**Background**

A team that inspects substations and plant yards wants a four-wheel inspection robot with a camera, to replace its walking rounds. It drives on paving, through doorways and along corridors, by day and night and in rain. The team often changes the equipment that it carries. A small sheet-metal and machine shop will build 20 a year. That number justifies no hard tooling, and fitters assemble each robot by hand.

**Goals**

- Patrol at 0.8 m/s or more, for 4 hours on one charge.
- Carry 50 kg on the deck, counting the patrol camera and the buyer's units.
- Climb, and stand without power on, a 15° slope with that load.
- Turn round in a corridor 1 m wide.
- Give zoom and thermal pictures from at least 550 mm up, all round without end, from straight up to 30° below level. Pan at 50°/s and tilt at 30°/s.
- Take new equipment on the deck without drilling.

**Constraints**

- Pass a 700 mm doorway and under an 850 mm barrier. Ground clearance 60 mm; mass up to 70 kg without other payload.
- Base and patrol camera to IP 54.
- One emergency stop must cut all motion. Staff must be able to push a stopped robot by hand.
- The buyer's units are indoor types and need not be sealed:
  - computer, 210 x 180 x 55 mm, 19 V, 65 W
  - router, 84 x 56 x 38 mm, 12 V
  - lidar, 70 mm across, three M4 on a 52 mm circle
  - stereo camera, 145 x 30 x 30 mm, and depth camera, 90 x 25 x 25 mm, each on two M3 at 24 mm

---

## A turn on the spot sets the drives

I reckon with 103 kg: a 53 kg robot and 50 kg on deck. This counts camera and units twice, to be on the safe side. Each wheel carries 103 x 9.81 / 4 = 253 N.

- **Slope of 15°:** 1010 N x sin 15° / 4 x 0.127 m = 8.3 N m per wheel.
- **Turn on the spot, friction 0.8:** the tyres scrub sideways with 202 N. With half the wheelbase at 198 mm and half the track at 257 mm, each wheel must push 202 x 198 / 257 = 156 N, or 19.8 N m.

Each gearmotor gives 21 N m, 30 at peak. At 67 rpm a 254 mm tyre runs at 0.89 m/s.

## Layouts weighed

| Choice | Taken | Alternative, and why it loses |
|---|---|---|
| Turning | four fixed, driven wheels | Steered front wheels at 35°: turning radius 396 / tan 35° = 566 mm, so a circle over 1.7 m |
| Grip | all four driven | Two driven wheels and castors: half the weight grips, so the slope needs friction 0.54 instead of 0.27 |
| Motors | right-angle, lying along the hull | Straight motors reach 204 mm inward from a face 130 mm off the middle, so opposite ones collide |
| Camera axes | worm gears | Belts let the head sink when the steppers are off |
| Camera housings | sand castings | From solid, the yoke alone starts as a 6 kg billet |

There is no suspension; the air tyres take small bumps. On rough ground one wheel can lose load.

## From gearmotor to tyre

The four motors leave a lane 140 mm wide for the 132 mm battery. An Oldham coupling rated at 50 N m joins each to its axle and takes up the errors of a welded hull.

The axle runs in two 6004 bearings, 32 mm apart between centres. The tyre's middle is 29 mm outside the outer one. Side scrub and wheel load bend the axle there with 202 x 0.127 + 253 x 0.029 = 33 N m. On 20 mm diameter that is 42 MPa. Even tripled by the notch at the collar, to 126 MPa, it stays well under C45's fatigue strength in bending, about 250 MPa, which leaves room for shocks. The outer bearing carries about 1.3 kN, against a static rating near 5 kN.

An 8 mm doubler inside the wall centres the bearing housing and takes its M8 bolts. The rim is in two parts, so that the stiff tyre goes on without levers.

## A welded hull with few openings

Folded 2 mm sheet, welded all round, leaves three large openings to seal: the hatch under the deck, the service panel on the tail, and the window strip round the nose, which bonded panes close. Floor and walls are one U of S355, because the floor takes the gearmotors' torque. Side ribs lead the wheels' moments into wall and top plate; they stop 10 mm above the floor so that it can flex.

## A deck and rack that can change

Two T-slot planks give eight slots at 46 mm pitch. If all 50 kg stands in the middle of one plank, 490 N x 356 mm / 4 = 44 N m. On a section modulus of about 2400 mm³ that is 18 MPa; 6063-T6 yields at about 170.

A rack of 20 mm profile stands over the computer and lifts the patrol camera's tilt axis to 695 mm. A post ahead of it carries both bar cameras, which need a free view forward; they end at 500 mm, below the patrol camera's view. The lidar sits on the hood and tilts with it by 36°, so its scan meets the floor about 0.35 m ahead of the nose. There it finds steps and kerbs, but it does not map on the level.

## Aiming the head

Both axes use a single-start worm and a 40-tooth bronze wheel. The 4.1° lead angle is below the friction angle of 6.1° (friction 0.1), so the gear holds without current at rest. Whether the head creeps while the robot drives and shakes it is to be tested. Efficiency is 0.40.

| Axis | Motor's holding torque | At the axis, running | Need |
|---|---|---|---|
| Pan | 0.26 N m | 0.5 x 0.26 x 40 x 0.40 = 2.1 N m | seal drag and starting; to be tested |
| Tilt | 0.14 N m | 0.5 x 0.14 x 40 x 0.40 = 1.1 N m | 2.3 kg, 20 mm off balance: 0.45 N m, plus seal drag |

Backlash of 0.03 mm at the teeth is 0.09° of play. 6804 bearings carry both axes. A slip ring lets the pan turn without end. Stops limit the tilt to 95° each way.

The length of the yoke arms and the height of the bar cameras follow from the view at 30° down. The zoom's window is 50 mm wide and sits 30 mm under the tilt axis, so its view reaches 55 mm below a line through the axis. What stands around must lie lower:

- **Depth camera, 212 mm ahead of the axis and 195 mm under it:** 195 x cos 30° - 212 x sin 30° = 63 mm.
- **Yoke's rim, 82 mm ahead and 122 mm under:** 65 mm.
- **Loop of the camera's supply lead, 233 mm behind and 202 mm under:** 58 mm, so it must not stand higher. Nothing in the model holds this loose loop yet; it needs a clip on the rack.

With arms 30 mm shorter, the rim shades part of the zoom lens below about 23°. With the bar cameras 100 mm higher as well, the depth camera blocks the zoom below about 9° and the thermal camera below about 25°.

## Pieces, materials and processes

At 20 a year, cutting, bending and turning need no special tools, and the castings need only patterns, core boxes and simple drill jigs.

| Pieces | Material | Process and what it asks |
|---|---|---|
| Tub | S355, 2 mm | laser, brake; inside radius 3 mm |
| Top plate, bands, hood cheeks, chin plates, battery tray and strap | DC01, 2 mm | laser, brake where bent; radius 2 mm |
| Ribs, beams, doublers | S235, 3 and 8 mm | laser; flat blanks |
| Lid, tail panel, electronics plate, motor brackets, shelves | aluminium 5052 | laser, some bent |
| Planks, rails, uprights, post | aluminium 6063 profile | sawn, some drilled |
| Rims, housings, hubs, turntable, pillars | aluminium 6061 | turned, some milled |
| Head cheeks, pan plate | aluminium 6061 | laser, then bored or tapped |
| Worm brackets, camera bridge | aluminium 6061 | milled |
| Axles, worms | C45 | turned; axle seats ground |
| Spindle, trunnions | stainless 303 | turned |
| Worm wheels | phosphor bronze | turned, hobbed |
| Foot, yoke, arms, head shells | aluminium A356 | sand-cast, milled; 1.5° draft |
| Nose panes | acrylic | laser, bonded |
| Corner guards | PA12 | sintered powder |
| Circuit boards | FR4 | etched, reflow-soldered |

Bought: gearmotors, couplings, tyres, bearings, seals, steppers, encoders, slip ring, battery, drivers, converters, safety parts and camera modules.

## Power, stop and cables

The battery holds 25.6 V x 32 Ah = 819 Wh. Nine tenths of it at an estimated 179 W lasts 4.1 hours.

The stop button acts through a safety relay. It cuts the contactor, the drivers' torque, the brake current and both steppers; the spring brakes then hold. For pushing, staff pull a bridged plug from the release socket on the tail panel. That breaks the relay's supply, so the robot cannot drive meanwhile. In its place they plug in a hand-held release with a spring-return button, which opens the brakes only while it is held. With a switch that stays where it is turned, the loaded robot would roll off on a 15° slope with 1010 N x sin 15° = 261 N, which the stop button could not halt. The button is on a lead, since a knob at shin height is hard to hold while pushing.

The hand-held release has its own 24 V pack, so it works with a flat battery too: 24 V x 2 Ah / 24 W for the four brakes = 2 hours. One comes with each robot and rides strapped to the rack, so it must be sealed to IP 54 like the base; its pack is charged whenever the robot is.

Four glands behind the deck lead cables out. Leads to the tail panel hang in loops, so it can be swung up while connected. The head's lead passes 11 mm bores with its 10 mm connectors fitted.

## Building and servicing

1. Weld and coat the hull, and bond the panes.
2. Lower in the gearmotors, then push in the axle units from outside. Clamp each motor's coupling hub last, through the hatch, so that the disc bears no thrust.
3. Fit wheels, battery, electronics plate and tail panel; close lid and deck.
4. Build the rack round the computer.
5. Build and try the camera on the bench, on its two rails. Four screws then fix it to the rack.

The tail panel comes off with the deck in place. The battery needs deck, lid and electronics plate off.

## Check against the brief

| Target | Verdict |
|---|---|
| 0.8 m/s | met, 0.89 |
| 4 hours | to be tested; 4.1 by calculation on paving, and slopes and many turns shorten it |
| 50 kg on deck | met for the planks, 18 MPa; the 2 mm top plate under the deck screws is to be tested; camera, rack and buyer's units use an estimated 10 to 12 kg of it |
| 15° slope | met for torque, 8.3 of 21 N m; brake hold and tipping to be tested |
| 1 m corridor | met for room, the tyres sweep about 855 mm; a fully loaded turn takes 19.8 of 21 N m, to be tested |
| Camera height | met, lower window at 665 mm when level and about 626 at 30° down |
| Camera's range | pan and tilt travel met; view from the zoom's window clear all round down to 30° as drawn, but by only 3 mm at the supply lead, so open until its clip is designed; a wide picture still shows the robot along its lower edge |
| 50 and 30°/s | designed for 60 and 40; to be tested |
| New equipment without drilling | met, T-slots |
| 700 mm doorway | met, 608 over the hub caps |
| 850 mm barrier | met, 785 level, about 801 tilted up |
| 60 mm clearance | met, 70 under the drain plug |
| 70 kg | met at the estimated 53; the parts may add up to about 60; to be weighed |
| IP 54, base and camera | to be tested |
| Day and night | open: thermal camera and lidar need no light, but the model has no lamp for zoom and stereo camera; the buyer must say how the routes are lit, or a lamp be added |
| Stop, and pushing by hand | stop met by the circuit, except while the brakes are held open by hand, when letting go of the release's button sets them; pushing not met yet: the circuit is ready for it, with a flat battery too, for 2 hours on the release's own pack, but the hand-held release is still to be designed, then tested |
| 20 a year | met, no hard tooling |

The buyer's units stand in the open, so work in rain is missed. It needs a cover over them, which must come with the robot, leave lidar and cameras their view, and let out the computer's heat. Its shape, fixing and openings are to be worked out.

The model that follows has neither this cover nor the hand-held release, and I won't release it for building until both are settled, and with them the supply lead's clip and the light for night rounds.

design.py (build123d, millimetres) builds the pieces and their assembly, and ends with product, the parts list, where each made piece names the folder of its shop programs. Its other words: bodies: what moves as one, the first standing still; joins: how the copies of a body hold; joints: a tree, each at 0 in the pose drawn; stops: copies that meet at the end of a range; couples: gears, screws, belts and cables; rolls: how it runs on the floor; cables: drawn only; order: each copy with the way it comes from, and how far; show: about six seconds of the product at work; along: threaded on before the wire is fixed; carries: the load of its use; yearly: how many are made in a year; spec: the ratings, loads, sizes and flows of such a product; drives: what moves each axis; tools: tool points with their payload. Part 1 of 5:

FILE: design.py
"""Four-wheel skid-steer patrol robot with a pan-tilt camera. The nose points to -x, the left side to -y."""
import functools
import math

from build123d import *


# ---- Screws: clearance hole, coarse pitch, key size
CLEAR = {3: 3.4, 4: 4.5, 5: 5.5, 6: 6.6, 8: 9}
PITCH = {3: 0.5, 4: 0.7, 5: 0.8, 6: 1, 8: 1.25, 16: 2}
WELL = {3: 6.5, 4: 8, 5: 10}  # counterbores, DIN 974
CAP_HEAD = {3: (5.5, 2.5), 4: (7, 3), 5: (8.5, 4), 8: (13, 6)}  # ISO 4762: across, key
BUTTON_HEAD = {3: (5.7, 1.65, 2), 4: (7.6, 2.2, 2.5), 5: (9.5, 2.75, 3), 6: (10.5, 3.3, 4)}  # ISO 7380: across, high, key
SUNK_HEAD = {3: (6.72, 2), 4: (8.96, 2.5)}  # ISO 10642: across, key
WASHER = (5.3, 10, 0, 1)  # ISO 7089 M5: bore, outside, from, to
LARGE_WASHER = (5.3, 15, 0, 1)  # ISO 7093 M5; it bridges a profile's slot
BONDED_SEAL = {3: (3.1, 6, 0, 1), 5: (5.7, 10, 0, 1)}  # under screws that pass the hull or the camera's head
SEAL_T, SEAL_GAP = 1, 0.8  # flat rubber seals, free and squeezed
CLINCH_HOLE, STANDOFF_HOLE = 6.4, 4.2  # self-clinching M5 nut and M3 standoff
LEAD_IN = 0.5
EDGE_BREAK = 0.3  # on the cut edges that a hand meets, of pieces too large to tumble
SEAT_PRESS, BOND_GAP = 0.02, 0.04  # the camera's bearing seats are bored N7; play of a bonded ring

# ---- Running gear
WHEELBASE, TRACK = 396, 514
PAYLOAD = 50  # kg on the deck
TYRE_D, TYRE_W, TYRE_WALL = 254, 84, 7
AXLE_Z = TYRE_D / 2
TREAD_BLOCKS, TREAD_DEEP, TREAD_RIB, TREAD_GROOVE = 28, 3, 9, 2.6
BEAD_D, BEAD_W = 102, 58  # the seat of a 4 inch tyre
RIM_D, RIM_FLANGE, RIM_MOUTH, RIM_BORE = 130, 5, 105, 84
RIM_FACE = BEAD_W / 2 + RIM_FLANGE
HUB_D, HUB_BACK, HUB_SEAT, HUB_FACE = 42, -10, 19, 23  # along the axle, from the tyre's middle
SPOKES, SPOKE_W, SPOKE_BACK, SPOKE_SWEEP, WINDOW_R, WINDOW_CORNER = 3, 8, 14.5, 55, 47, 3.5
RIM_SCREWS, RIM_SCREW_PCD, RIM_SCREW_DEEP = 6, 93, 10
VALVE_SLOT, VALVE_Z, VALVE_ANGLE = 10, -8, 90
VALVE_D, VALVE_BEND, VALVE_TIP = 7, 22, 44
HUB_CAP_D, HUB_CAP_L, HUB_CAP_WALL, HUB_CAP_TOP, HUB_CAP_PLAY = 34, 27, 1.5, 3, 0.2

# ---- Hull
SHEET, BEND_R = 2, 2
TUB_BEND_R = 3  # the tub is of S355: its floor takes the gearmotors' torque
HULL_Y, FLOOR_Z, HULL_TOP, CHIN_Z = 200, 78, 272, 90
TIP_X, TIP_Y, SIDE_X = 364, 81, 288  # the nose in plan; the tail is the same
SLOPE = 36  # of hood and tail
CROWN_X, CROWN_Y, HOOD_X, TAIL_X = -255, 135, -177, 238
STRIP_Z, STRIP_H, STRIP_END = 120, 22, 10  # the dark window round the nose
PANE_T, PANE_LAP, PANE_GAP, PANE_BEAD = 3, 8, 2.5, 6
RIB_T, RIB_LOW, RIB_HIGH, RIB_EAR = 3, 108, 185, 22
SIDE_RIB_W, SIDE_RIB_WAIST = 36, (160, 200, 245)
SIDE_RIB_TOE, SIDE_RIB_LIFT = 6, 10  # width of its lower end, and its height above the floor
SHIM_BORE, SHIM_D, SHIM_T = 5.3, 15, 2  # thick washers DIN 7349 M5
HATCH_L, HATCH_W = 320, 320  # service opening under the deck
HATCH_BEAM_H, HATCH_BEAM_BACK = 18, 4
LID_T, LID_GAP, LID_GASKET_T = 2, SHIM_T, 3  # the washers carry the deck, and leave the foam squeezed by a third
GLAND_X, GLAND_YS = 222, (-52, -24, 24, 52)
DRAIN_AT, DRAIN_HOLE = (0, 125), 12.2  # breather and drain in the floor
PANEL_HOLE, SOCKET_HOLE, GAUGE_HOLE = 22.3, 16.2, 28.3
PANEL_EDGE = [(5, 119, 6), (116, 119, 10), (141, 86, 10)]  # half of the tail's service panel: down the slope, across, corner
PANEL_OPENING = [(22, 102, 4), (108, 102, 6), (123, 82, 6)]
PANEL_SCREW_SPOTS, PANEL_SHIM_D = [(13.5, 110.5), (13.5, 37), (108, 110.5), (132, 40)], 10
STOP_AT = (38, -80)
RESET_AT, RELEASE_AT, AUX_FUSE_AT, GAUGE_AT = (38, -38), (38, -1), (38, 33), (43, 75)
SWITCH_AT, CHARGE_AT, MAIN_FUSE_AT = (92, 0), (95, -60), (92, 60)
LIDAR_DOWN, LIDAR_D, LIDAR_H, LIDAR_MOUNT_D, LIDAR_MOUNT_H, LIDAR_PCD = 41, 68, 46, 72, 20, 52
LIDAR_BASE_D, LIDAR_BASE_H, LIDAR_BASE_SCREWS, LIDAR_BASE_SEAT, LIDAR_SCREW_SEAT = 36, 14, 20, 8, 7  # the mount slips over a spigot
LIDAR_LOCK_Z, LIDAR_FLAT = 7, (6, 1.5)  # set screw, and the height and depth of its flat
SLOPE_TAN, SLOPE_SIN, SLOPE_COS = (f(math.radians(SLOPE)) for f in (math.tan, math.sin, math.cos))
CORNER_ANGLE = math.degrees(math.atan2(SIDE_X - TIP_X, TIP_Y - HULL_Y)) % 180  # by which the bands turn back
CORNER_SIN, CORNER_COS = math.sin(math.radians(CORNER_ANGLE)), math.cos(math.radians(CORNER_ANGLE))
CORNER_L = math.hypot(TIP_X - SIDE_X, HULL_Y - TIP_Y)
WALL_X, WALL_Y, FLOOR_TOP = SIDE_X - SHEET * CORNER_COS, HULL_Y - SHEET, FLOOR_Z + SHEET

# ---- Wheel drive; stations are distances from the robot's middle plane
AXLE_D, AXLE_END_D, AXLE_COLLAR_D, AXLE_THREAD = 20, 19, 25, 16
WHEEL_BEARING, WHEEL_SEAL = (20, 27, 42, 12), (25, 42, 7)  # 6004: bore, inner ring, outside, width; DIN 3760
SUPPORT_RING = (20.1, 28, 0, 2)  # DIN 988, hardened, between collar and hub; the wheel nut is tightened to 60 N m, which puts 75 MPa on the hub
DOUBLER, DOUBLER_T, DOUBLER_CORNER = 88, 8, 36
HOUSING_D, HOUSING_FLANGE_D, HOUSING_FLANGE_T, HOUSING_LAND_D, HOUSING_PCD = 52, 86, 8, 36, 70
HOUSING_GASKET, HOUSING_RECESS_D, HOUSING_PLAY = (53.5, 58.5), 60, 0.02  # the whole flange bears on the wall; the outer rings slide into H7 seats
HOUSING_IN, HOUSING_OUT, OUTER_BEARING_AT = WALL_Y - DOUBLER_T, 244, 222
AXLE_IN, AXLE_STEP, AXLE_OUT, AXLE_SEAT_D, AXLE_TAP = 168, 187, 301, 20.01, 11  # the bearings' seat is ground k5
CIRCLIP_GROOVE, CIRCLIP_SLOT, CIRCLIP_T = 19, 1.3, 1.2  # DIN 471 20
END_KEY, WHEEL_KEY = (6, 18, 3.5, 178), (6, 20, 3.5, 261.5)  # DIN 6885: width, length, depth in the shaft, station
COUPLING_D, COUPLING_L, COUPLING_HUB_L, COUPLING_TENON, COUPLING_EYE = 45, 50, 18, (10, 5.5), 22  # Oldham type: it takes 2 mm of offset and 3 degrees
COUPLING_SCREW, COUPLING_SLIT = (-15.5, 5, 9), 1.5
GEARHEAD_AT, GEARHEAD_S, GEARHEAD_W, GEARHEAD_PILOT, GEARHEAD_BOLTS = 130, 70, 60, 40, 47
GEARHEAD_SHAFT_D, GEARHEAD_SHAFT_L, GEARHEAD_KEY = 16, 26, (5, 20, 3, 15)
MOTOR_D, MOTOR_L, BRAKE_D, BRAKE_L, ENCODER_D, ENCODER_L = 60, 100, 54, 28, 44, 16
BRACKET_T, BRACKET_R, BRACKET_W, BRACKET_FOOT, BRACKET_BOLTS = 5, 7.5, 80, 56, (56, (18, 42))
WHEEL_RATIO, WHEEL_RPM, WHEEL_TORQUE, WHEEL_PEAK = 45, 67, 21, 30  # a turn on the spot with the payload, at a friction of 0.8, takes 17 to 21 N m

# ---- Battery and electronics, all
BAY_X = 10  # middle of deck, hatch, battery and plate
BATTERY = (300, 132, 110)
TRAY_LIP, STRAP_W, STRAP_FOOT, STRAP_STUD_Y = 22, 30, 96, 85
BATTERY_PLAY, PAD_L, PAD_T, PAD_GAP = 1, 120, 5, 3.5  # the strap presses on a foam pad
PILLAR_D, PILLAR_L, PILLAR_PITCH = 12, 120, (284, 292)
PLATE, PLATE_T = 310, 4
PLATE_Z = FLOOR_TOP + PILLAR_L
BOARD_T, BOARD_EDGE, BOARD_STANDOFF = 1.6, 4, 12
CONTROLLER, CONTROLLER_AT = (90, 70), (-85, 0)
CONTROLLER_PLUGS = {"supply": (26, -29), "stop": (12, -29), "left": (-20, -29), "right": (-20, 29), "host": (10, 29), "inertial": (39, 0)}
DISTRIBUTION, DISTRIBUTION_AT = (110, 76), (76, 0)
DISTRIBUTION_PLUGS = {"in": (46, 0), "19 V": (0, 28), "12 V": (0, 14), "5 V": (0, 0), "camera": (0, -14), "gauge": (-9, -14), "safety relay": (0, -28), "release": (-9, -28),
                      "contactor": (-22, -28), "controller": (-47, -14), "left driver": (-38, -28), "right driver": (-38, 28), "left brakes": (-47, 0), "right brakes": (-47, 14)}
EAR, EAR_T = 10, 2  # mounting ears of the bought modules
DRIVER, DRIVER_AT = (110, 76, 32), ((-78, -100), (-78, 100))
CONVERTER, CONVERTER_AT = (44, 58, 22), ((40, 112), (116, 112), (40, -112))
CONTACTOR, CONTACTOR_AT = (44, 44, 54), (116, -124)
SAFETY_RELAY, SAFETY_RELAY_AT = (70, 45, 30), (118, -68)
SHUNT, SHUNT_AT = (60, 30, 20), (120, 60)
FUSE_HOLDER = (44, 22, 20)
INERTIAL, INERTIAL_AT = (24, 36, 14), (-9, 0)

# ---- Deck and rack
SLOT_PITCH, PLANK_SLOTS, DECK_W, DECK_T, PLANK_WEB, PLANK_RIB = 46, 4, 394, 15, 5, 16
PLANK_HOLLOW = (11, 2.25, 6.75)  # in each rib: width, floor, roof
PLANK_W = SLOT_PITCH * PLANK_SLOTS
DECK_Z = HULL_TOP + LID_GAP + LID_T
DECK_TOP = DECK_Z + DECK_T
DECK_SLOTS = [BAY_X - PLANK_W + SLOT_PITCH * (k + 0.5) for k in range(2 * PLANK_SLOTS)]
DECK_SCREW_XS, DECK_SCREW_Y = (-119, -44, 47, 111), 178
DECK_SPACER_D = 10  # between the plank's top and the lid, round each screw
GUARD_L, GUARD_H, GUARD_WALL = 30, 11, 2
PROFILE, PROFILE_CORE, SLOT_W, SLOT_LIP, SLOT_CAVITY, SLOT_DEEP, SLOT_FLOOR = 20, 4.2, 6.2, 1.6, 11, 6.1, 5.6  # profile 20, slot 6
RAIL_Y, RAIL_L, RAIL_X, RAIL_SCREW_XS = 125, 300, 31, (DECK_SLOTS[2], DECK_SLOTS[5])
UPRIGHT_XS, UPRIGHT_L = (-105, 165), 95
CROSS_XS = (UPRIGHT_XS[0] + PROFILE, UPRIGHT_XS[1])
CROSS_TOP = DECK_TOP + PROFILE + UPRIGHT_L
TOP_RAIL_L, TOP_RAIL_X = 300, 45
CORNER, CORNER_W, CORNER_T, CORNER_NEAR, CORNER_FAR = 28, 20, 3, 10, 20  # die-cast corner bracket and its two screw places
SPARE_CORNER_Y = 170
POST_X, POST_L = DECK_SLOTS[0], 180  # low enough for the patrol camera to look over it at 30 degrees down
SHELF_T = 4
STEREO, STEREO_X, SHELF_Z, SHELF_W, SHELF_L, SHELF_LEG, SHELF_SCREWS = (30, 145, 30), -212, 399, 42, 89, 48, (20, 38)
DEPTH, DEPTH_X, DEPTH_PLATE = (25, 90, 25), -188, (58, 36)
BAR_CAMERA_SCREWS = 24  # two M3 under each camera
COMPUTER, COMPUTER_AT, COMPUTER_EAR, COMPUTER_SCREW_XS = (210, 180, 55), (29, -10), 14, (DECK_SLOTS[2], DECK_SLOTS[6])
USB_A = (4.5, 12, 10)  # shell of a USB type A plug
ROUTER, ROUTER_AT, SOCKET_PITCH, ROUTER_PITCH = (56, 84, 38), (DECK_SLOTS[7] + 10, -8), 22, 16

# ---- Pan-tilt camera, outside
PAN_X, TILT_Z, PAN_POSE, TILT_POSE = 12, 695, 4, 6
SPACER_D, SPACER_L, SEAT_T = 15, 17, 4
SPACER_SPIGOT = (8, 3.5)  # bonded in the seat
FOOT_Z = CROSS_TOP + PROFILE + SPACER_L + SEAT_T
SHELL, DRAFT, CAST_STOCK, CAST_R = 3.5, 1.5, 1.5, 3  # wall, draft in degrees, machining stock and fillet of the castings
DRAFT_TAN = math.tan(math.radians(DRAFT))
FOOT_BOLTS, FOOT_BOLT_Z, FOOT_SCALLOP = 124, 23, 15
PLINTH, PLINTH_R, PLINTH_H, FOOT_H = 168, 21, 7, 82
PLINTH_ROWS = [(0, PLINTH, PLINTH_R), (3, 172.5, 23), (PLINTH_H, 174, 24), (16, 173.5, 24), (19.5, 172, 24), (21, 169, 24)]  # height, side, corner radius
FOOT_ROWS = [PLINTH_ROWS[-1], (34, 167, 39), (50, 165.5, 60), (66, 164.5, 75), (FOOT_H, 163.5, 81)]
FOOT_WALL, FOOT_LIP, FOOT_OPENING, FOOT_RING, FOOT_GROOVE = 4, 6, 156, (160, 2), (2.5, 1.5)  # the seat closes on an O-ring
SEAT_SCREWS, SOCKET_Z, SOCKET_Y, SOCKET_PAD_X, SOCKET_PAD = 142, 44, 14, 84, (58, 30)
TABLE_D, TABLE_H, TABLE_FLOOR, TABLE_BORE, TABLE_GAP = 182, 23, 8, 156, 1
TABLE_Z = FOOT_Z + FOOT_H + TABLE_GAP
YOKE_Z = TABLE_Z + TABLE_H
YOKE_D, YOKE_WALL, YOKE_UNDERSIDE, YOKE_FLOOR, YOKE_PCD, YOKE_SCREW_Z = 176, 6.5, -1, 3, 168, 6
YOKE_SPIGOT, YOKE_WEB_Y, YOKE_ROUND, POST_W = (4.5, 3), 65.5, 69, 13
RATING_PAD, RATING_PAD_X = (26, 44, 1), -50  # on the yoke's floor
DRAIN_D, DRAIN_Y = 6, 25  # at the back of yoke and turntable
SCOOP = [(-90, 10), (-68, 35), (-36, 60)]  # the yoke's rim seen from the side
AXIS_H = TILT_Z - YOKE_Z
ARM_W, ARM_IN, ARM_R, ARM_FOOT, ARM_PAD, ARM_RECESS_D = 90, 73, 94, 5, 81, 38
ARM_SCREW_X, ARM_SCREW_ZS, ARM_SCREW_SEAT, ARM_RIB = 23, (-58, -90, -122), 86, (13, 93, 88)  # width of a rib, and how far it stands out at its two ends
BALL_R, BALL_Y, BROW_X, FACE_X = 90, 72, -72, -86
BALL_IN_Y, SEAM_IN_R, CORD_D, CORD_GROOVE = 67, 83, 2, (2.5, 1.5)  # the seam closes on silicone cord
RELIEF_Y, RELIEF_R = 67.2, 8  # milled into the shells' inner flats
HUB_RELIEF, CHEEK_SCREW_RELIEF = (60, 30.5), (8, 47.5)  # height of the flat, depth from the seam
FACE_W, FACE_H, FACE_BLEND, EYE_Z, EYE_D, EYE_LIP = 68, 128, 5, 30, 50, 1.5
WINDOW_D, WINDOW_T, WINDOW_SEAT_D, WINDOW_RING_L = 54, 2, 54.5, 4
SHELL_SCREWS, SHELL_SCREW_SEAT, EAR_SCREW_Y, EAR_SCREW_SEAT, EAR_H = (100, 102), -30, 45, -67, 8
TILT_STOP, LUG_ANGLE, LUG_RS, LUG_Y = 95, 8, (30, 38), 77.5  # lugs on the ball meet lugs in the arms
HEAD_LEAD_D, HEAD_LEAD_Y, BUSH_D, BUSH_L, LINK_D, LINK_L = 3.5, 79, 12.5, 9, 10, 28  # the head's lead parts at a plug in the right arm
DAYLIGHT_Y, DAYLIGHT_HOLE = -24, 5.2

# ---- Worm stage, the same for pan and tilt. Its z = 0 is the plate's inner face, the gears lie below
MODULE, WHEEL_TEETH, WORM_PITCH_D, WORM_LEAD, WORM_ROOT_W, BACKLASH = 1, 40, 14, 3.15, 0.66, 0.03  # 0.09 degrees of play
LEAD_ANGLE = math.degrees(math.atan(WORM_LEAD / (math.pi * WORM_PITCH_D)))
GEAR_PITCH_D = MODULE * WHEEL_TEETH / math.cos(math.radians(LEAD_ANGLE))
WORM_X, WORM_DROP = (GEAR_PITCH_D + WORM_PITCH_D) / 2, 23
WORM_HALF, WORM_NECK_D, WORM_HUB, WORM_BORE_END, WORM_SCREW_AT = 7, 11, (11, 20.5), 0, 14.3
WORM_CHAMFER = 2.4  # both ends of the thread, to below its root: it runs out without a feather edge
WORM_BEARING, WORM_BEARING_AT, WORM_CLIP = (6, 10.2, 19, 6), -29, (5, 11, 0.7)  # 626; DIN 6799: groove, outside, thickness
GEAR_W, GEAR_HUB_D, GEAR_COLLAR, GEAR_HUB_L = 8, 30, 4, 8
CRADLE_IN, CRADLE_T, CRADLE_W, CRADLE_BACK, CRADLE_POST, CRADLE_SCREWS, KEEPER_R = 21, 4, 42, 6, (26, 40), (15, (-16, -6, 4, 14)), 12.5  # the worm's bracket
STEPPER, STEPPER_BOLTS, STEPPER_PILOT, STEPPER_SHAFT, STEPPER_SHAFT_L = 42.3, 31, 22, 5, 24  # NEMA 17
PAN_STEPPER_L, TILT_STEPPER_L = 34, 20
STEPPER_AT = CRADLE_IN + CRADLE_T
SPINDLE_D, SPINDLE_COLLAR_D = 20, 22
AXIS_BEARING, AXIS_SEAL = (20, 23.8, 32, 7), (22, 35, 7)  # 6804; DIN 3760
STAGE_T, BOSS_D, BOSS_L, NOSE_D, BOSS_FLANGE_D, BOSS_PCD, BOSS_LAND_D = 4, 39, 8, 42, 59, 51, 28
NOSE_RING, NOSE_RING_BACK, NOSE_GROOVE = (40, 1.5), 2.5, (39.9, 2)  # O-ring, its distance from the nose's end, and its groove
NOSE_BORE = NOSE_D + 0.2
NOSE_LEAD_IN, NOSE_LEAD_ANGLE = 2, 30  # the O-ring enters the foot's bore from below
RING_D, RING_L = 38, 7
READER, READER_Y, READER_SCREWS = (24, 11, 13), -25.5, 16
GEAR_TOP = -BOSS_L - RING_L
GEAR_END = GEAR_TOP - GEAR_COLLAR - GEAR_W - GEAR_HUB_L
GEAR_SCREW_Z, FLAT_DEEP = GEAR_END + GEAR_HUB_L / 2, 1
PAN_STAGE_Z, PAN_STAGE_TURN, PAN_PLATE_D, PAN_PLATE_PCD = 58, 135, 140, 124
PAN_NOSE, PAN_BEARING_AT, PAN_NUT_L = FOOT_H - PAN_STAGE_Z, 9, 6
SPINDLE_END, SPINDLE_FLANGE_D, SPINDLE_FLANGE_T, SPINDLE_PCD = GEAR_END - PAN_NUT_L - 0.5, 41, 4, 32
SPINDLE_FLANGE_AT = PAN_NOSE + TABLE_GAP
SPINDLE_BORE, SLIP_BORE, SLIP_BORE_L, SLIP_LEAD_IN = 11, 14, 16, 0.9  # the head's plug passes the bore
CABLE_SEAL_D, CABLE_SEAL_L = 12.2, 6  # the bore squeezes its wall by a seventh
SLIP_D, SLIP_L, SLIP_SCREWS, SLIP_STANDOFF = 12.5, 20, 42, 12
SLIP_ROTOR_D, SLIP_SLEEVE_L, SLIP_SLEEVE_SQUEEZE = 5, 6, 0.2
CAMERA_BOARD, CAMERA_BOARD_X = (46, 70), 44
CAMERA_PLUGS = {"power": (18, -12), "network": (18, 12), "slip ring": (-19, 0), "motor": (-6, -30), "encoder": (0, 30)}
HEAD_BOARD, HEAD_BOARD_X, HEAD_BOARD_HOLES = (46, 80), 48, [(29, -27), (29, 27), (50, 0)]
STANDOFF_L, STANDOFF_AF, STANDOFF_THREAD = 50, 5.5, 6  # under the head board
HEAD_PLUGS = {"lead": (-19, 0), "motor": (-8, -35.5), "encoder": (-8, 35.5), "video": (18.5, 24), "thermal": (4, -35.5), "daylight": (13, -35.5)}
CHEEK_Y, TILT_STAGE_TURN, TILT_BEARING_AT, TILT_NOSE = 58, -6, -6, 14
TRUNNION_FLANGE_AT, TRUNNION_FLANGE_D, TRUNNION_FLANGE_T, TRUNNION_PCD = 14.5, 38, 5, 28
BRIDGE_X, BRIDGE_W, BRIDGE_T, BRIDGE_END_XS, BRIDGE_DEEP = -40, 28, 8, (-43.5, -36.5), 8.5
DOWEL, DOWEL_XS, DOWEL_DEEP, DOWEL_FITS, HUB_PLAY = (3, 10), (-49.5, -30.5), 6, (2.99, 3.01), 0.04  # pressed into the bridge, sliding in the cheek
ZOOM, ZOOM_X, ZOOM_SCREWS, LENS_D, LENS_X = (60, 44, 52), -22, 24, 44, -79
THERMAL, THERMAL_SCREWS = (28, 44, 48), 58
VIDEO_BOARD, VIDEO_SCREWS = (34, 44, 8), 34
PAN_HOLDING, TILT_HOLDING, WORM_FRICTION = 0.26, 0.14, 0.1  # steel on bronze, in polyglycol worm-gear grease
WORM_EFFICIENCY = math.tan(math.radians(LEAD_ANGLE)) / math.tan(math.radians(LEAD_ANGLE) + math.atan(WORM_FRICTION / math.cos(math.radians(20))))
STEPPER_RATED, STEPPER_PEAK = 0.5, 0.8  # shares of the holding torque while it turns


# ---------------------------------------------------------------- helpers
UP = (Align.CENTER, Align.CENTER, Align.MIN)
DOWN = (Align.CENTER, Align.CENTER, Align.MAX)
SIDES = (-1, 1)


def polar(radius, angle):
    return radius * math.cos(math.radians(angle)), radius * math.sin(math.radians(angle))


def on_circle(d, count, start=45):
    return [polar(d / 2, start + 360 * k / count) for k in range(count)]


def corners(length, width):
    return [(i * length / 2, j * width / 2) for i in SIDES for j in SIDES]


def both_sides(half):
    """Points, followed by their mirror images across y = 0."""
    return half + [(x, -y, *rest) for x, y, *rest in half[::-1]]


def board_holes(size):
    return corners(size[0] - 2 * BOARD_EDGE, size[1] - 2 * BOARD_EDGE)


def ear_holes(size):
    return [(s * (size[0] + EAR) / 2, 0) for s in SIDES]


def chamfered(points):
    """The points of an outline; a third number cuts that corner by so much."""
    out = []
    for k, (a, b, *cut) in enumerate(points):
        for other in (points[k - 1], points[(k + 1) % len(points)]) if cut else ():
            way = (Vector(*other[:2]) - Vector(a, b)).normalized() * cut[0]
            out.append((a + way.X, b + way.Y))
        out += [] if cut else [(a, b)]
    return out


def outline(points, plane=Plane.XY):
    """A face inside the points; a third number rounds that corner."""
    if sum(p[0] * q[1] - q[0] * p[1] for p, q in zip(points, [*points[1:], points[0]])) < 0:
        points = points[::-1]
    with BuildSketch(plane) as sketch:
        Polygon(*[p[:2] for p in points], align=None)
        for a, b, radius in (p for p in points if len(p) > 2):
            fillet(sketch.vertices().sort_by_distance((a, b))[0], radius)
    return sketch.sketch


def turned(points):
    """The half section (radius, height) of a round piece."""
    return outline(chamfered(points), Plane.XZ)


def bent(points, thickness, radius, plane):
    """The section of a bent sheet: one face runs through the points, the metal lies to their left."""
    ways = [(Vector(*q) - Vector(*p)).normalized() for p, q in zip(points, points[1:])]
    near, far = [], []
    for k, point in enumerate(points):
        before, after = ways[max(k - 1, 0)], ways[min(k, len(ways) - 1)]
        left = Vector(-before.Y - after.Y, before.X + after.X) / (1 + before.dot(after)) * thickness
        turn = before.cross(after).Z
        radii = ((), ()) if abs(turn) < 1e-9 else ((radius + thickness,), (radius,))[:: 1 if turn > 0 else -1]
        near.append((*point, *radii[0]))
        far.append((point[0] + left.X, point[1] + left.Y, *radii[1]))
    return outline(near + far[::-1], plane)


def at(origin, z, x=None):
    """A place whose z axis points along z."""
    return Plane(origin, x_dir=x, z_dir=z).location


def spread(place, points, z=0, flip=False):
    """Places at the points of a face; flipped ones look the other way."""
    return [place * Pos(x, y, z) * Rot(180 * flip, 0, 0) for x, y in points]


def each(places, points, z=0, flip=False):
    """The same pattern on each of the places."""
    return [spot for place in places for spot in spread(place, points, z, flip)]


def lifted(places, z, flip=False):
    return each(places, [(0, 0)], z, flip)


# ---------------------------------------------------------------- hull
HOOD = Plane((CROWN_X, 0, HULL_TOP), x_dir=(-SLOPE_COS, 0, -SLOPE_SIN), z_dir=(-SLOPE_SIN, 0, SLOPE_COS))  # x runs down the slope
TAIL = Plane((TAIL_X, 0, HULL_TOP), x_dir=(SLOPE_COS, 0, -SLOPE_SIN), z_dir=(SLOPE_SIN, 0, SLOPE_COS))
CREASE = SHEET * math.tan(math.radians(SLOPE / 2))  # by which the underside's creases lie further in
PANEL_SCREWS = both_sides(PANEL_SCREW_SPOTS)
LIDAR_BASE_HOLES = [(0, s * LIDAR_BASE_SCREWS / 2) for s in SIDES]
DECK_SCREWS = [(x, s * DECK_SCREW_Y) for x in DECK_SCREW_XS for s in SIDES]
AXLES = [(i * WHEELBASE / 2, s) for i in SIDES for s in SIDES]  # front left, front right, rear left, rear right
BRACKET_SCREWS = [(x + i * BRACKET_BOLTS[0] / 2, s * (GEARHEAD_AT - back - BRACKET_T)) for x, s in AXLES for i in SIDES for back in BRACKET_BOLTS[1]]
PILLARS = [(BAY_X + x, y) for x, y in corners(*PILLAR_PITCH)]


def under(x, crease):
    """Height of a slope's underside at x; crease is where its outer face leaves the top."""
    return HULL_TOP - SHEET - SLOPE_TAN * (abs(x) - abs(crease) + CREASE)


def down_slope(x, crease):
    """How far down its slope the underside is at x."""
    return (abs(x) - abs(crease) + SHEET * SLOPE_SIN) / SLOPE_COS


def corner_x(y):
    """How far the cut corner of nose or tail stands from the middle at y."""
    return TIP_X - (y - TIP_Y) * CORNER_SIN / CORNER_COS


CHEEK_EDGE_Y = HULL_Y - SHEET / 2
CHEEK_CORNERS = [Vector(HOOD_X + CREASE, CHEEK_EDGE_Y, HULL_TOP - SHEET), Vector(CROWN_X + CREASE, CROWN_Y, HULL_TOP - SHEET),
                 Vector(-corner_x(CROWN_Y), CROWN_Y, under(corner_x(CROWN_Y), CROWN_X)),
                 Vector(-corner_x(CHEEK_EDGE_Y), CHEEK_EDGE_Y, under(corner_x(CHEEK_EDGE_Y), HOOD_X))]  # underside of the right hood cheek
CHEEK_PLANE = Plane(CHEEK_CORNERS[0], x_dir=CHEEK_CORNERS[1] - CHEEK_CORNERS[0], z_dir=(CHEEK_CORNERS[3] - CHEEK_CORNERS[0]).cross(CHEEK_CORNERS[1] - CHEEK_CORNERS[0]))


HOOD_L, TAIL_L = down_slope(TIP_X, CROWN_X), down_slope(TIP_X, TAIL_X)
HOOD_END, TAIL_END = HOOD.from_local_coords((HOOD_L, 0)), TAIL.from_local_coords((TAIL_L, 0))
TUB_FOLD = ([(-HULL_Y, HULL_TOP), (-HULL_Y, FLOOR_Z), (HULL_Y, FLOOR_Z), (HULL_Y, HULL_TOP)], SHEET, TUB_BEND_R, Plane.YZ)
TOP_FOLD = ([(TAIL_END.X, TAIL_END.Z), (TAIL_X, HULL_TOP), (CROWN_X, HULL_TOP), (HOOD_END.X, HOOD_END.Z)], SHEET, BEND_R, Plane.XZ)
BAND_FOLD = ([(-SIDE_X, HULL_Y), (-TIP_X, TIP_Y), (-TIP_X, -TIP_Y), (-SIDE_X, -HULL_Y)], SHEET, BEND_R, Plane.XY.offset(CHIN_Z))


def make_tub():
    with BuildPart() as tub:
        extrude(bent(*TUB_FOLD), WALL_X, both=True)
        side = [(-WALL_X, 0), (WALL_X, 0), (WALL_X, HULL_TOP - SLOPE_TAN * (WALL_X - TAIL_X)), (TAIL_X, HULL_TOP, BEND_R + SHEET),
                (HOOD_X + CREASE, HULL_TOP), (HOOD_X + CREASE, HULL_TOP - SHEET), (-WALL_X, under(WALL_X, HOOD_X))]
        extrude(outline(side, Plane.XZ), HULL_Y + 1, both=True, mode=Mode.INTERSECT)
        with BuildSketch(Plane.XZ):  # for the bearing housings
            with Locations(*[(i * WHEELBASE / 2, AXLE_Z) for i in SIDES]):
                Circle(HOUSING_D / 2 + 0.4)
                with Locations(*on_circle(HOUSING_PCD, 4)):
                    Circle(CLEAR[8] / 2)
        extrude(amount=HULL_Y + 1, both=True, mode=Mode.SUBTRACT)
        with BuildSketch(Plane.XY.offset(FLOOR_Z)):  # motor brackets, pillars, strap studs and drain
            with Locations(*BRACKET_SCREWS, *PILLARS):
                Circle(CLEAR[5] / 2)
            with Locations(*[(0, s * STRAP_STUD_Y) for s in SIDES]):
                Circle(5 / 2)
            with Locations(DRAIN_AT):
                Circle(DRAIN_HOLE / 2)
        extrude(amount=SHEET, mode=Mode.SUBTRACT)
    return tub.part


def make_top_plate():
    tangent = (BEND_R + SHEET) * math.tan(math.radians(SLOPE / 2))
    with BuildPart() as plate:
        extrude(bent(*TOP_FOLD), WALL_Y, both=True)
        for s in SIDES:  # room for the hood cheeks, and the cut corners of nose and tail
            notch = [(-TIP_X - 9, CROWN_Y), (CROWN_X + tangent, CROWN_Y), (HOOD_X + CREASE, CHEEK_EDGE_Y), (-TIP_X - 9, CHEEK_EDGE_Y)]
            extrude(outline([(x, s * y) for x, y in notch]), HULL_TOP + 1, mode=Mode.SUBTRACT)
            for plane, crease, length in ((HOOD, CROWN_X, HOOD_L), (TAIL, TAIL_X, TAIL_L)):
                extrude(outline([(length, s * TIP_Y), (length, s * HULL_Y), (down_slope(SIDE_X, crease), s * HULL_Y)], plane), 2 * SHEET, both=True, mode=Mode.SUBTRACT)
        with BuildSketch(Plane.XY.offset(HULL_TOP)):
            with Locations((BAY_X, 0)):
                RectangleRounded(HATCH_L, HATCH_W, 10)
            with Locations(*DECK_SCREWS):
                Circle(CLINCH_HOLE / 2)
            with Locations(*[(GLAND_X, y) for y in GLAND_YS]):
                Circle(SOCKET_HOLE / 2)
        extrude(amount=-SHEET, mode=Mode.SUBTRACT)
        with BuildSketch(HOOD):
            with Locations(*[(LIDAR_DOWN + x, y) for x, y in LIDAR_BASE_HOLES]):
                Circle(CLINCH_HOLE / 2)
        extrude(amount=-SHEET, mode=Mode.SUBTRACT)
        with BuildSketch(TAIL):  # service opening
            add(outline(both_sides(PANEL_OPENING)))
            with Locations(*PANEL_SCREWS):
                Circle(CLINCH_HOLE / 2)
        extrude(amount=-SHEET, mode=Mode.SUBTRACT)
    return plate.part


def make_hood_cheek():
    with BuildPart() as cheek:
        extrude(outline([tuple(CHEEK_PLANE.to_local_coords(p))[:2] for p in CHEEK_CORNERS]), SHEET)
    return cheek.part


def band_leg(side):
    """The outer face of a band's slanting leg: x runs away from the tip, y is up."""
    return Plane((-TIP_X, side * TIP_Y, 0), x_dir=(CORNER_SIN, side * CORNER_COS, 0), z_dir=(side * CORNER_COS, -CORNER_SIN, 0))


def band(bottom, tip_top, leg_top):
    """An upright wall round nose or tail. leg_top: the upper edge of a leg, as (distance from the tip, height)."""
    tangent = (BEND_R + SHEET) * math.tan(math.radians(CORNER_ANGLE / 2))
    with BuildPart() as wall:
        extrude(bent(*BAND_FOLD[:3], Plane.XY.offset(bottom)), tip_top - bottom)
        for s in SIDES:
            edge = [(tangent, tip_top), *leg_top]
            extrude(outline([(tangent, bottom), *edge, (CORNER_L, bottom)], band_leg(s)), s * SHEET)
            extrude(outline([*edge, (CORNER_L, HULL_TOP), (tangent, HULL_TOP)], band_leg(s)), s * SHEET, mode=Mode.SUBTRACT)
    return wall.part


def make_nose_band():
    """The wall over the nose's window; a foot at each end stands on the chin band."""
    ends = [band_leg(s).from_local_coords((CORNER_L - STRIP_END, 0, s * z)) for s, z in ((1, -9), (1, 9), (-1, 9), (-1, -9))]
    with BuildPart() as wall:
        add(band(STRIP_Z, under(TIP_X, CROWN_X), [((CROWN_Y - TIP_Y) / CORNER_COS, CHEEK_CORNERS[2].Z - 0.05), (CORNER_L, under(WALL_X, HOOD_X) - SHEET)]))
        extrude(outline([(p.X, p.Y) for p in ends] + [(-TIP_X - 20, -TIP_Y), (-TIP_X - 20, TIP_Y)], Plane.XY.offset(STRIP_Z)), STRIP_H, mode=Mode.SUBTRACT)
    return wall.part


def make_chin_band():
    return band(CHIN_Z, STRIP_Z, [(CORNER_L, STRIP_Z)])  # the window crosses both bends, so the wall under it is a strip of its own


def make_tail_band():
    return band(CHIN_Z, under(TIP_X, TAIL_X), [(CORNER_L, under(SIDE_X, TAIL_X) - 0.05)])


def make_chin_plate():
    # closes nose or tail from below, inside the band
    tip = TIP_Y - SHEET * math.tan(math.radians(CORNER_ANGLE / 2))
    heel = tip + (TIP_X - SHEET - WALL_X) * CORNER_COS / CORNER_SIN
    with BuildPart() as plate:
        extrude(outline([(-WALL_X, -heel, 1), (-WALL_X, heel, 1), (SHEET - TIP_X, tip, 6), (SHEET - TIP_X, -tip, 6)]), SHEET)
    return plate.part


def make_cross_rib():
    # ties the side walls to the floor at each end of the tub
    half = [(WALL_Y, FLOOR_TOP, TUB_BEND_R + 0.5), (WALL_Y, RIB_HIGH), (WALL_Y - RIB_EAR / 2, RIB_HIGH, 4), (WALL_Y - RIB_EAR, RIB_LOW, 15)]
    with BuildPart() as rib:
        extrude(outline(half + [(-p[0], *p[1:]) for p in half[::-1]]), RIB_T)
    return rib.part


def make_side_rib():
    # stands beside a doubler and leads the wheel's moment into wall and top plate; it ends clear of the floor, which flexes under the gearmotor
    toe, top, (low, middle, high) = FLOOR_TOP + SIDE_RIB_LIFT, HULL_TOP - SHEET, SIDE_RIB_WAIST
    inner = [(SIDE_RIB_W, top, 2), (RIB_EAR, high, 15), (RIB_EAR, middle, 15), (SIDE_RIB_W, low, 15), (SIDE_RIB_W, AXLE_Z, 15), (SIDE_RIB_TOE, toe, 2)]
    with BuildPart() as rib:
        extrude(outline([(0, toe), (0, top), *inner]), RIB_T)
    return rib.part


def make_hatch_beam():
    # backs the hatch's front or rear edge against gasket and payload, and ties the side walls
    with BuildPart() as beam:
        Box(2 * WALL_Y, HATCH_BEAM_H, RIB_T, align=(Align.CENTER, Align.MAX, Align.MIN))
    return beam.part


def make_doubler():
    # welded all round inside the wall; it centres a bearing housing and takes its bolts
    with BuildPart() as doubler:
        with BuildSketch():
            RectangleRounded(DOUBLER, DOUBLER, DOUBLER_CORNER)
        extrude(amount=DOUBLER_T)
        Hole(HOUSING_D / 2 + 0.15)
        with Locations(*on_circle(HOUSING_PCD, 4)):
            Hole(8 / 2)
    return doubler.part


FRONT_PANE_L, SIDE_PANE_L = 2 * (TIP_Y - PANE_GAP), 133


def pane(length):
    with BuildPart() as strip:
        with BuildSketch():
            RectangleRounded(length, STRIP_H + 2 * PANE_LAP, 2)
        extrude(amount=PANE_T)
    return strip.part


def make_front_pane():
    return pane(FRONT_PANE_L)


def make_side_pane():
    return pane(SIDE_PANE_L)


def make_pane_seal():
    # the bead that closes the gap between two panes; x halves the corner
    half = [Vector(deep, along).rotate(Axis.Z, -CORNER_ANGLE / 2) for along, deep in ((PANE_GAP, SHEET), (PANE_GAP, SHEET + PANE_T), (PANE_GAP + PANE_BEAD, SHEET + PANE_T))]
    with BuildPart() as bead:
        corner = (SHEET / math.cos(math.radians(CORNER_ANGLE / 2)), 0, BEND_R)
        extrude(outline([corner, *[(p.X, p.Y) for p in half], *[(p.X, -p.Y) for p in half[::-1]]]), STRIP_H + 2 * PANE_LAP)
    return bead.part


def hatch_cover(thickness, hole, opening):
    with BuildPart() as cover:
        with BuildSketch():
            RectangleRounded(2 * PLANK_W, DECK_W, 3)
            if opening:
                RectangleRounded(HATCH_L, HATCH_W, 10, mode=Mode.SUBTRACT)
            with Locations(*[(x - BAY_X, y) for x, y in DECK_SCREWS]):
                Circle(hole / 2, mode=Mode.SUBTRACT)
        extrude(amount=thickness)
    return cover.part


def make_lid():
    return hatch_cover(LID_T, CLEAR[5], False)


def make_lid_gasket():
    return hatch_cover(LID_GASKET_T, SHIM_D + 0.5, True)


FUSE_STUDS = [(MAIN_FUSE_AT[0], MAIN_FUSE_AT[1] + y) for y, _ in ear_holes(FUSE_HOLDER)]


def make_tail_panel():
    # carries all switches and both fuses, and comes off with the deck in place
    with BuildPart() as panel:
        extrude(outline(both_sides(PANEL_EDGE)), LID_T)
        for spots, d in (([STOP_AT, RESET_AT, SWITCH_AT], PANEL_HOLE), ([CHARGE_AT, AUX_FUSE_AT, RELEASE_AT], SOCKET_HOLE), ([GAUGE_AT], GAUGE_HOLE), (PANEL_SCREWS, CLEAR[5]), (FUSE_STUDS, 4)):
            with Locations(*spots):
                Hole(d / 2)
    return panel.part


def make_panel_gasket():
    with BuildPart() as gasket:
        extrude(outline(both_sides(PANEL_EDGE)), LID_GASKET_T)
        extrude(outline(both_sides(PANEL_OPENING)), LID_GASKET_T, mode=Mode.SUBTRACT)
        with Locations(*PANEL_SCREWS):
            Hole(PANEL_SHIM_D / 2 + 0.25)
    return gasket.part


# ---------------------------------------------------------------- wheel; z runs outward from the tyre's middle
SHOULDER_R = 35
TYRE_WIDEST = TYRE_D / 2 - SHOULDER_R


def tyre_section(inset, foot):
    """The tyre's outline, moved in by inset, down to the radius foot."""
    heel, widest, crown = (RIM_D / 2 + 0.5, BEAD_W / 2 - inset), (TYRE_WIDEST, TYRE_W / 2 - inset), (TYRE_D / 2 - inset, TYRE_W / 2 - SHOULDER_R)
    with BuildSketch(Plane.XZ) as section:
        with BuildLine():
            Polyline((foot, 0), (foot, heel[1]), heel)
            TangentArc(widest, heel, tangent=(-1, 0))
            TangentArc(widest, crown, tangent=(1, 0))
            Line(crown, (crown[0], 0))
            mirror(about=Plane.XZ)
        make_face()
    return section.sketch


def make_tyre():
    pitch = math.pi * TYRE_D / TREAD_BLOCKS
    with BuildPart() as groove:  # it rounds a shoulder block toward the middle rib, and runs out over the shoulder
        with BuildSketch(Plane.YZ.offset(TYRE_WIDEST + 12)):
            with BuildLine():
                nose = ThreePointArc((-pitch / 2 - 1, 11), (-3, (TREAD_RIB + TREAD_GROOVE) / 2), (pitch / 2 - 4, 13))
                TangentArc(nose @ 1, (pitch / 2, TYRE_W / 2 - 5), tangent=nose % 1)
            trace(line_width=TREAD_GROOVE)
        extrude(amount=SHOULDER_R)
        revolve(tyre_section(TREAD_DEEP, BEAD_D / 2).rotate(Axis.Z, -30), Axis.Z, 60, mode=Mode.SUBTRACT)
    with BuildPart() as tyre:
        revolve(tyre_section(0, BEAD_D / 2), Axis.Z)
        revolve(tyre_section(TYRE_WALL, BEAD_D / 2 - 1), Axis.Z, mode=Mode.SUBTRACT)
        with PolarLocations(0, TREAD_BLOCKS):
            add([groove.part, groove.part.mirror(Plane.XY).rotate(Axis.Z, 180 / TREAD_BLOCKS)], mode=Mode.SUBTRACT)
    return tyre.part


VALVE_X = RIM_BORE / 2 - 9


def make_inner_tube():
    # with the foot of its bent valve
    with BuildPart() as tube:
        revolve(tyre_section(TYRE_WALL + 0.3, BEAD_D / 2 + 0.3), Axis.Z)
        revolve(tyre_section(TYRE_WALL + 1.5, BEAD_D / 2 + 1.5), Axis.Z, mode=Mode.SUBTRACT)
        with Locations(at((VALVE_X - 4, 0, VALVE_Z), (1, 0, 0))):
            Cylinder(4, BEAD_D / 2 - VALVE_X + 5, align=UP)
        with Locations((VALVE_X, 0, VALVE_Z)):
            Cylinder(VALVE_D / 2, VALVE_BEND, align=UP)
    return tube.part


def make_valve_stem():
    """It stands out between two spokes, and ends in its cap."""
    return round_part((0, VALVE_Z + VALVE_BEND), (VALVE_D / 2, VALVE_Z + VALVE_BEND), (VALVE_D / 2, VALVE_TIP - 10), (4.5, VALVE_TIP - 10), (4.5, VALVE_TIP, 1), (0, VALVE_TIP))


RIM_OUTSIDE = [(BEAD_D / 2, -BEAD_W / 2, 1), (BEAD_D / 2, BEAD_W / 2), (RIM_D / 2, BEAD_W / 2, 1.5), (RIM_D / 2, RIM_FACE, 1)]
RIM_DISH = [(RIM_MOUTH / 2, RIM_FACE), (WINDOW_R - 1, BEAD_W / 2), (HUB_D / 2, HUB_FACE), (HUB_CAP_D / 2, HUB_FACE, LEAD_IN), (HUB_CAP_D / 2, HUB_SEAT), (AXLE_D / 2, HUB_SEAT, LEAD_IN)]
RIM_HOLLOW = [(AXLE_D / 2, HUB_BACK, LEAD_IN), (RIM_BORE / 2, HUB_BACK), (RIM_BORE / 2, -BEAD_W / 2, LEAD_IN)]
RIM_POCKET_D, WINDOW_FLOOR, HUB_KEYWAY, VALVE_SLOT_L = RIM_BORE - 1, SPOKE_BACK - 0.5, AXLE_D / 2 + 2.8, 32


def spoke_windows():
    """The three openings between the curved spokes."""
    with BuildSketch() as windows:
        Circle(WINDOW_R)
        Circle(HUB_D / 2 + 0.5, mode=Mode.SUBTRACT)
        with BuildLine():
            spoke = ThreePointArc(polar(HUB_D / 2 - 5, 10), polar(WINDOW_R - 14, -0.2 * SPOKE_SWEEP), polar(WINDOW_R + 5, 10 - SPOKE_SWEEP))
        with PolarLocations(0, SPOKES, VALVE_ANGLE + 72):
            SlotArc(spoke, SPOKE_W, mode=Mode.SUBTRACT)
        fillet(windows.vertices().filter_by(lambda v: abs(v.Y) > 1e-6), WINDOW_CORNER)
    return windows.sketch


def make_rim():
    with BuildPart() as rim:
        revolve(turned(RIM_OUTSIDE + RIM_DISH + RIM_HOLLOW), Axis.Z)
        with BuildSketch(Plane.XY.offset(HUB_BACK)):  # the room behind the spokes
            Circle(RIM_POCKET_D / 2)
            Circle(HUB_D / 2, mode=Mode.SUBTRACT)
        extrude(amount=SPOKE_BACK - HUB_BACK, mode=Mode.SUBTRACT)
        extrude(Pos(0, 0, WINDOW_FLOOR) * spoke_windows(), RIM_FACE, dir=(0, 0, 1), mode=Mode.SUBTRACT)
        with BuildSketch(Plane.XY.offset(HUB_BACK)):  # keyway, DIN 6885
            Rectangle(HUB_KEYWAY, WHEEL_KEY[0], align=(Align.MIN, Align.CENTER))
        extrude(amount=HUB_SEAT - HUB_BACK, mode=Mode.SUBTRACT)
        with BuildSketch(Plane.XY.offset(-BEAD_W / 2)):  # the valve slides in here with the tyre
            with Locations(polar(BEAD_D / 2, VALVE_ANGLE)):
                SlotCenterToCenter(VALVE_SLOT_L, VALVE_SLOT, rotation=VALVE_ANGLE)
        extrude(amount=VALVE_Z + VALVE_SLOT / 2 + BEAD_W / 2, mode=Mode.SUBTRACT)
        with Locations(*spread(Location(), on_circle(RIM_SCREW_PCD, RIM_SCREWS, 0), -BEAD_W / 2, True)):
            Hole(4 / 2, RIM_SCREW_DEEP)
    return rim.part


def make_rim_ring():
    # the inner flange, screwed on after the tyre
    with BuildPart() as ring:
        Cylinder(RIM_D / 2, RIM_FLANGE, align=UP)
        Hole(RIM_BORE / 2 - 4)
        with Locations(*on_circle(RIM_SCREW_PCD, RIM_SCREWS, 0)):
            Hole(CLEAR[4] / 2)
    return ring.part


HUB_CAP_FLOOR = HUB_CAP_L - HUB_CAP_TOP
HUB_CAP_OUTSIDE = [((HUB_CAP_D - HUB_CAP_PLAY) / 2, 0, 0.4), ((HUB_CAP_D - HUB_CAP_PLAY) / 2, HUB_CAP_L, 2), (0, HUB_CAP_L)]
HUB_CAP_INSIDE = [(0, HUB_CAP_FLOOR), (HUB_CAP_D / 2 - HUB_CAP_WALL, HUB_CAP_FLOOR), (HUB_CAP_D / 2 - HUB_CAP_WALL, 0)]


def make_hub_cap():
    with BuildPart() as cap:
        revolve(turned(HUB_CAP_OUTSIDE + HUB_CAP_INSIDE), Axis.Z)
        with Locations((0, 0, HUB_CAP_L)):  # screwed to the axle's end
            CounterSinkHole(CLEAR[4] / 2, SUNK_HEAD[4][0] / 2 + 0.1, counter_sink_angle=90)
    return cap.part


# ---------------------------------------------------------------- wheel drive; z is the station, x is up
SEAL_AT = HOUSING_OUT - 0.5 - WHEEL_SEAL[2]
AXLE_SHOULDER, HUB_AT, NUT_AT = OUTER_BEARING_AT + WHEEL_BEARING[3], TRACK / 2 + HUB_BACK, TRACK / 2 + HUB_SEAT
COLLAR_END = HUB_AT - SUPPORT_RING[3]
HOUSING_OUTSIDE = [(HOUSING_D / 2, HOUSING_IN, 1), (HOUSING_D / 2, HULL_Y), (HOUSING_FLANGE_D / 2, HULL_Y, LEAD_IN),
                   (HOUSING_FLANGE_D / 2, HULL_Y + HOUSING_FLANGE_T, LEAD_IN), (HOUSING_D / 2, HULL_Y + HOUSING_FLANGE_T), (HOUSING_D / 2, HOUSING_OUT, 1)]
HOUSING_SEAT_R = (WHEEL_BEARING[2] + HOUSING_PLAY) / 2

HOUSING_INSIDE = [(HOUSING_SEAT_R, HOUSING_OUT, LEAD_IN), (HOUSING_SEAT_R, OUTER_BEARING_AT), (HOUSING_LAND_D / 2, OUTER_BEARING_AT),
                  (HOUSING_LAND_D / 2, HOUSING_IN + WHEEL_BEARING[3]), (HOUSING_SEAT_R, HOUSING_IN + WHEEL_BEARING[3]), (HOUSING_SEAT_R, HOUSING_IN, LEAD_IN)]


def make_bearing_housing():
    with BuildPart() as housing:
        revolve(turned(HOUSING_OUTSIDE + HOUSING_INSIDE), Axis.Z)
        add(make_sleeve(HOUSING_D, HOUSING_RECESS_D, HULL_Y, HULL_Y + SEAL_GAP), mode=Mode.SUBTRACT)  # for the gasket
        with Locations(*spread(Location(), on_circle(HOUSING_PCD, 4), HULL_Y + HOUSING_FLANGE_T)):
            Hole(CLEAR[8] / 2, HOUSING_FLANGE_T)
    return housing.part


def make_housing_gasket():
    with BuildPart() as gasket:
        Cylinder(HOUSING_GASKET[1] / 2, SEAL_T, align=UP)
        Hole(HOUSING_GASKET[0] / 2)
    return gasket.part


AXLE_SPACER_L = OUTER_BEARING_AT - HOUSING_IN - WHEEL_BEARING[3]
AXLE_SPACER_OUTSIDE = [(WHEEL_BEARING[1] / 2 - 1, 0, 0.3), (WHEEL_BEARING[1] / 2 - 1, AXLE_SPACER_L, 0.3)]
AXLE_SPACER_INSIDE = [(AXLE_D / 2 + 0.1, AXLE_SPACER_L), (AXLE_D / 2 + 0.1, 0)]


def make_axle_spacer():
    """Between the inner rings, so that no force of fitting crosses the balls."""
    return round_part(*AXLE_SPACER_OUTSIDE, *AXLE_SPACER_INSIDE)


SLIDE_FIT = 0.04  # off the shaft, where a hub is pushed on by hand
THREAD_RELIEF_D, THREAD_RELIEF = 13, (NUT_AT - 1, NUT_AT + 2.5)
AXLE_INNER = [((AXLE_END_D - SLIDE_FIT) / 2, AXLE_IN, LEAD_IN), ((AXLE_END_D - SLIDE_FIT) / 2, AXLE_STEP), (AXLE_SEAT_D / 2, AXLE_STEP, 0.3), (AXLE_SEAT_D / 2, AXLE_SHOULDER),
              (AXLE_COLLAR_D / 2, AXLE_SHOULDER, 1)]
AXLE_OUTER = [(AXLE_COLLAR_D / 2, COLLAR_END, 0.3), ((AXLE_D - SLIDE_FIT) / 2, COLLAR_END), ((AXLE_D - SLIDE_FIT) / 2, THREAD_RELIEF[0], LEAD_IN), (AXLE_THREAD / 2, THREAD_RELIEF[0]),
              (AXLE_THREAD / 2, AXLE_OUT, 1.3)]


def groove(floor_d, start, end):
    with BuildSketch(Plane.XZ) as section:
        with Locations((floor_d / 2, start)):
            Rectangle(6, end - start, align=(Align.MIN, Align.MIN))
    return section.sketch


def make_axle():
    with BuildPart() as axle:
        revolve(turned([(0, AXLE_IN), *AXLE_INNER, *AXLE_OUTER, (0, AXLE_OUT)]), Axis.Z)
        revolve(groove(CIRCLIP_GROOVE, HOUSING_IN - CIRCLIP_SLOT, HOUSING_IN), Axis.Z, mode=Mode.SUBTRACT)
        revolve(groove(THREAD_RELIEF_D, *THREAD_RELIEF), Axis.Z, mode=Mode.SUBTRACT)
        for (width, length, deep, station), d in ((END_KEY, AXLE_END_D), (WHEEL_KEY, AXLE_D)):  # keyways, DIN 6885
            with BuildSketch(Plane.YZ.offset(d / 2 - deep)):
                with Locations((0, station)):
                    SlotOverall(length, width, rotation=90)
            extrude(amount=deep, mode=Mode.SUBTRACT)
        with Locations((0, 0, AXLE_OUT)):  # for the hub cap's screw
            Hole(4 / 2, AXLE_TAP)
    return axle.part


COUPLING_CLAMP = at(COUPLING_SCREW, (0, 1, 0))


def coupling_hub(bore, key):
    """A slit hub with a keyway; its back is z = 0, and its tenon lies along y."""
    with BuildPart() as hub:
        Box(COUPLING_TENON[0], COUPLING_D, COUPLING_HUB_L + COUPLING_TENON[1], align=UP)
        Cylinder(COUPLING_D / 2, COUPLING_L, align=UP, mode=Mode.INTERSECT)
        Cylinder(COUPLING_D / 2, COUPLING_HUB_L, align=UP)
        Hole(bore / 2)
        Box(bore / 2 + key[0] - key[2] + 0.3, key[0], COUPLING_L, align=(Align.MIN, Align.CENTER, Align.MIN), mode=Mode.SUBTRACT)
        Box(COUPLING_D, COUPLING_SLIT, COUPLING_L, align=(Align.MAX, Align.CENTER, Align.MIN), mode=Mode.SUBTRACT)
        with Locations(COUPLING_CLAMP):
            Cylinder(5 / 2, COUPLING_D, mode=Mode.SUBTRACT)
            Cylinder(CLEAR[5] / 2, COUPLING_SCREW[1], align=DOWN, mode=Mode.SUBTRACT)
            Cylinder(4.5, COUPLING_D, align=UP, mode=Mode.SUBTRACT)
    return hub.part


def make_coupling():
    return coupling_hub(AXLE_END_D, END_KEY)


def make_motor_hub():
    return coupling_hub(GEARHEAD_SHAFT_D, GEARHEAD_KEY)


def make_coupling_disc():
    """It slides on both tenons, which cross."""
    with BuildPart() as disc:
        Cylinder(COUPLING_D / 2, COUPLING_L - 2 * COUPLING_HUB_L)
        Hole(COUPLING_EYE / 2)
        with Locations(*[Location((0, 0, s * (COUPLING_L / 2 - COUPLING_HUB_L)), (0, 0, 45 - 45 * s)) for s in SIDES]):
            Box(COUPLING_TENON[0], COUPLING_D, 2 * COUPLING_TENON[1] + 0.4, mode=Mode.SUBTRACT)
    return disc.part


BRACKET_FLOOR = FLOOR_TOP - AXLE_Z
BRACKET_FOLD = ([(BRACKET_W / 2 - 2, BRACKET_T), (BRACKET_FLOOR, BRACKET_T), (BRACKET_FLOOR, -BRACKET_FOOT)], BRACKET_T, BRACKET_R, Plane.XZ)
BRACKET_NUTS = [(BRACKET_FLOOR + BRACKET_T, i * BRACKET_BOLTS[0] / 2, -back - BRACKET_T) for i in SIDES for back in BRACKET_BOLTS[1]]


def make_motor_bracket():
    """The gearhead's face lies on z = 0, its shaft on the z axis."""
    with BuildPart() as bracket:
        extrude(bent(*BRACKET_FOLD), BRACKET_W / 2, both=True)
        fillet(bracket.edges().filter_by(Axis.Z).group_by(Axis.X)[-1] + bracket.edges().filter_by(Axis.X).group_by(Axis.Z)[0], 6)
        with Locations((0, 0, BRACKET_T)):
            Hole(GEARHEAD_PILOT / 2 + 0.15, BRACKET_T)
            with Locations(*corners(GEARHEAD_BOLTS, GEARHEAD_BOLTS)):
                Hole(CLEAR[5] / 2, BRACKET_T)
        with Locations(*[at(spot, (1, 0, 0)) for spot in BRACKET_NUTS]):
            Hole(CLINCH_HOLE / 2, BRACKET_T)
    return bracket.part


MOTOR_PLUGS = [GEARHEAD_S / 2 + MOTOR_L + y for y in (-18, BRAKE_L / 2, BRAKE_L + ENCODER_L / 2)]  # power, brake, encoder
MOTOR_PLUG_OUT = 8


def make_gearmotor():
    """Bevel-planetary gearhead with its face on z = 0; motor, brake and encoder follow each other along y."""
    with BuildPart() as case:
        Box(GEARHEAD_S, GEARHEAD_S, GEARHEAD_W, align=DOWN)
        chamfer(case.edges().filter_by(Axis.Z), 5)
        Cylinder(GEARHEAD_PILOT / 2, 3, align=UP)
        start = GEARHEAD_S / 2
        for d, length in ((MOTOR_D - 1, MOTOR_L), (BRAKE_D, BRAKE_L), (ENCODER_D, ENCODER_L)):
            with Locations(at((0, start, -GEARHEAD_W / 2), (0, 1, 0))):
                Cylinder(d / 2, length, align=UP)
            start += length
        for y, size in zip(MOTOR_PLUGS, (22, 12, 12)):
            with Locations((0, y, MOTOR_PLUG_OUT)):
                Box(size, size, GEARHEAD_W / 2, align=DOWN)  # keyed plugs
        with Locations((0, 0, 3)):
            Hole(GEARHEAD_SHAFT_D / 2 + 0.05, 33)
        with Locations(*corners(GEARHEAD_BOLTS, GEARHEAD_BOLTS)):
            Hole(5 / 2, 10)
    return case.part
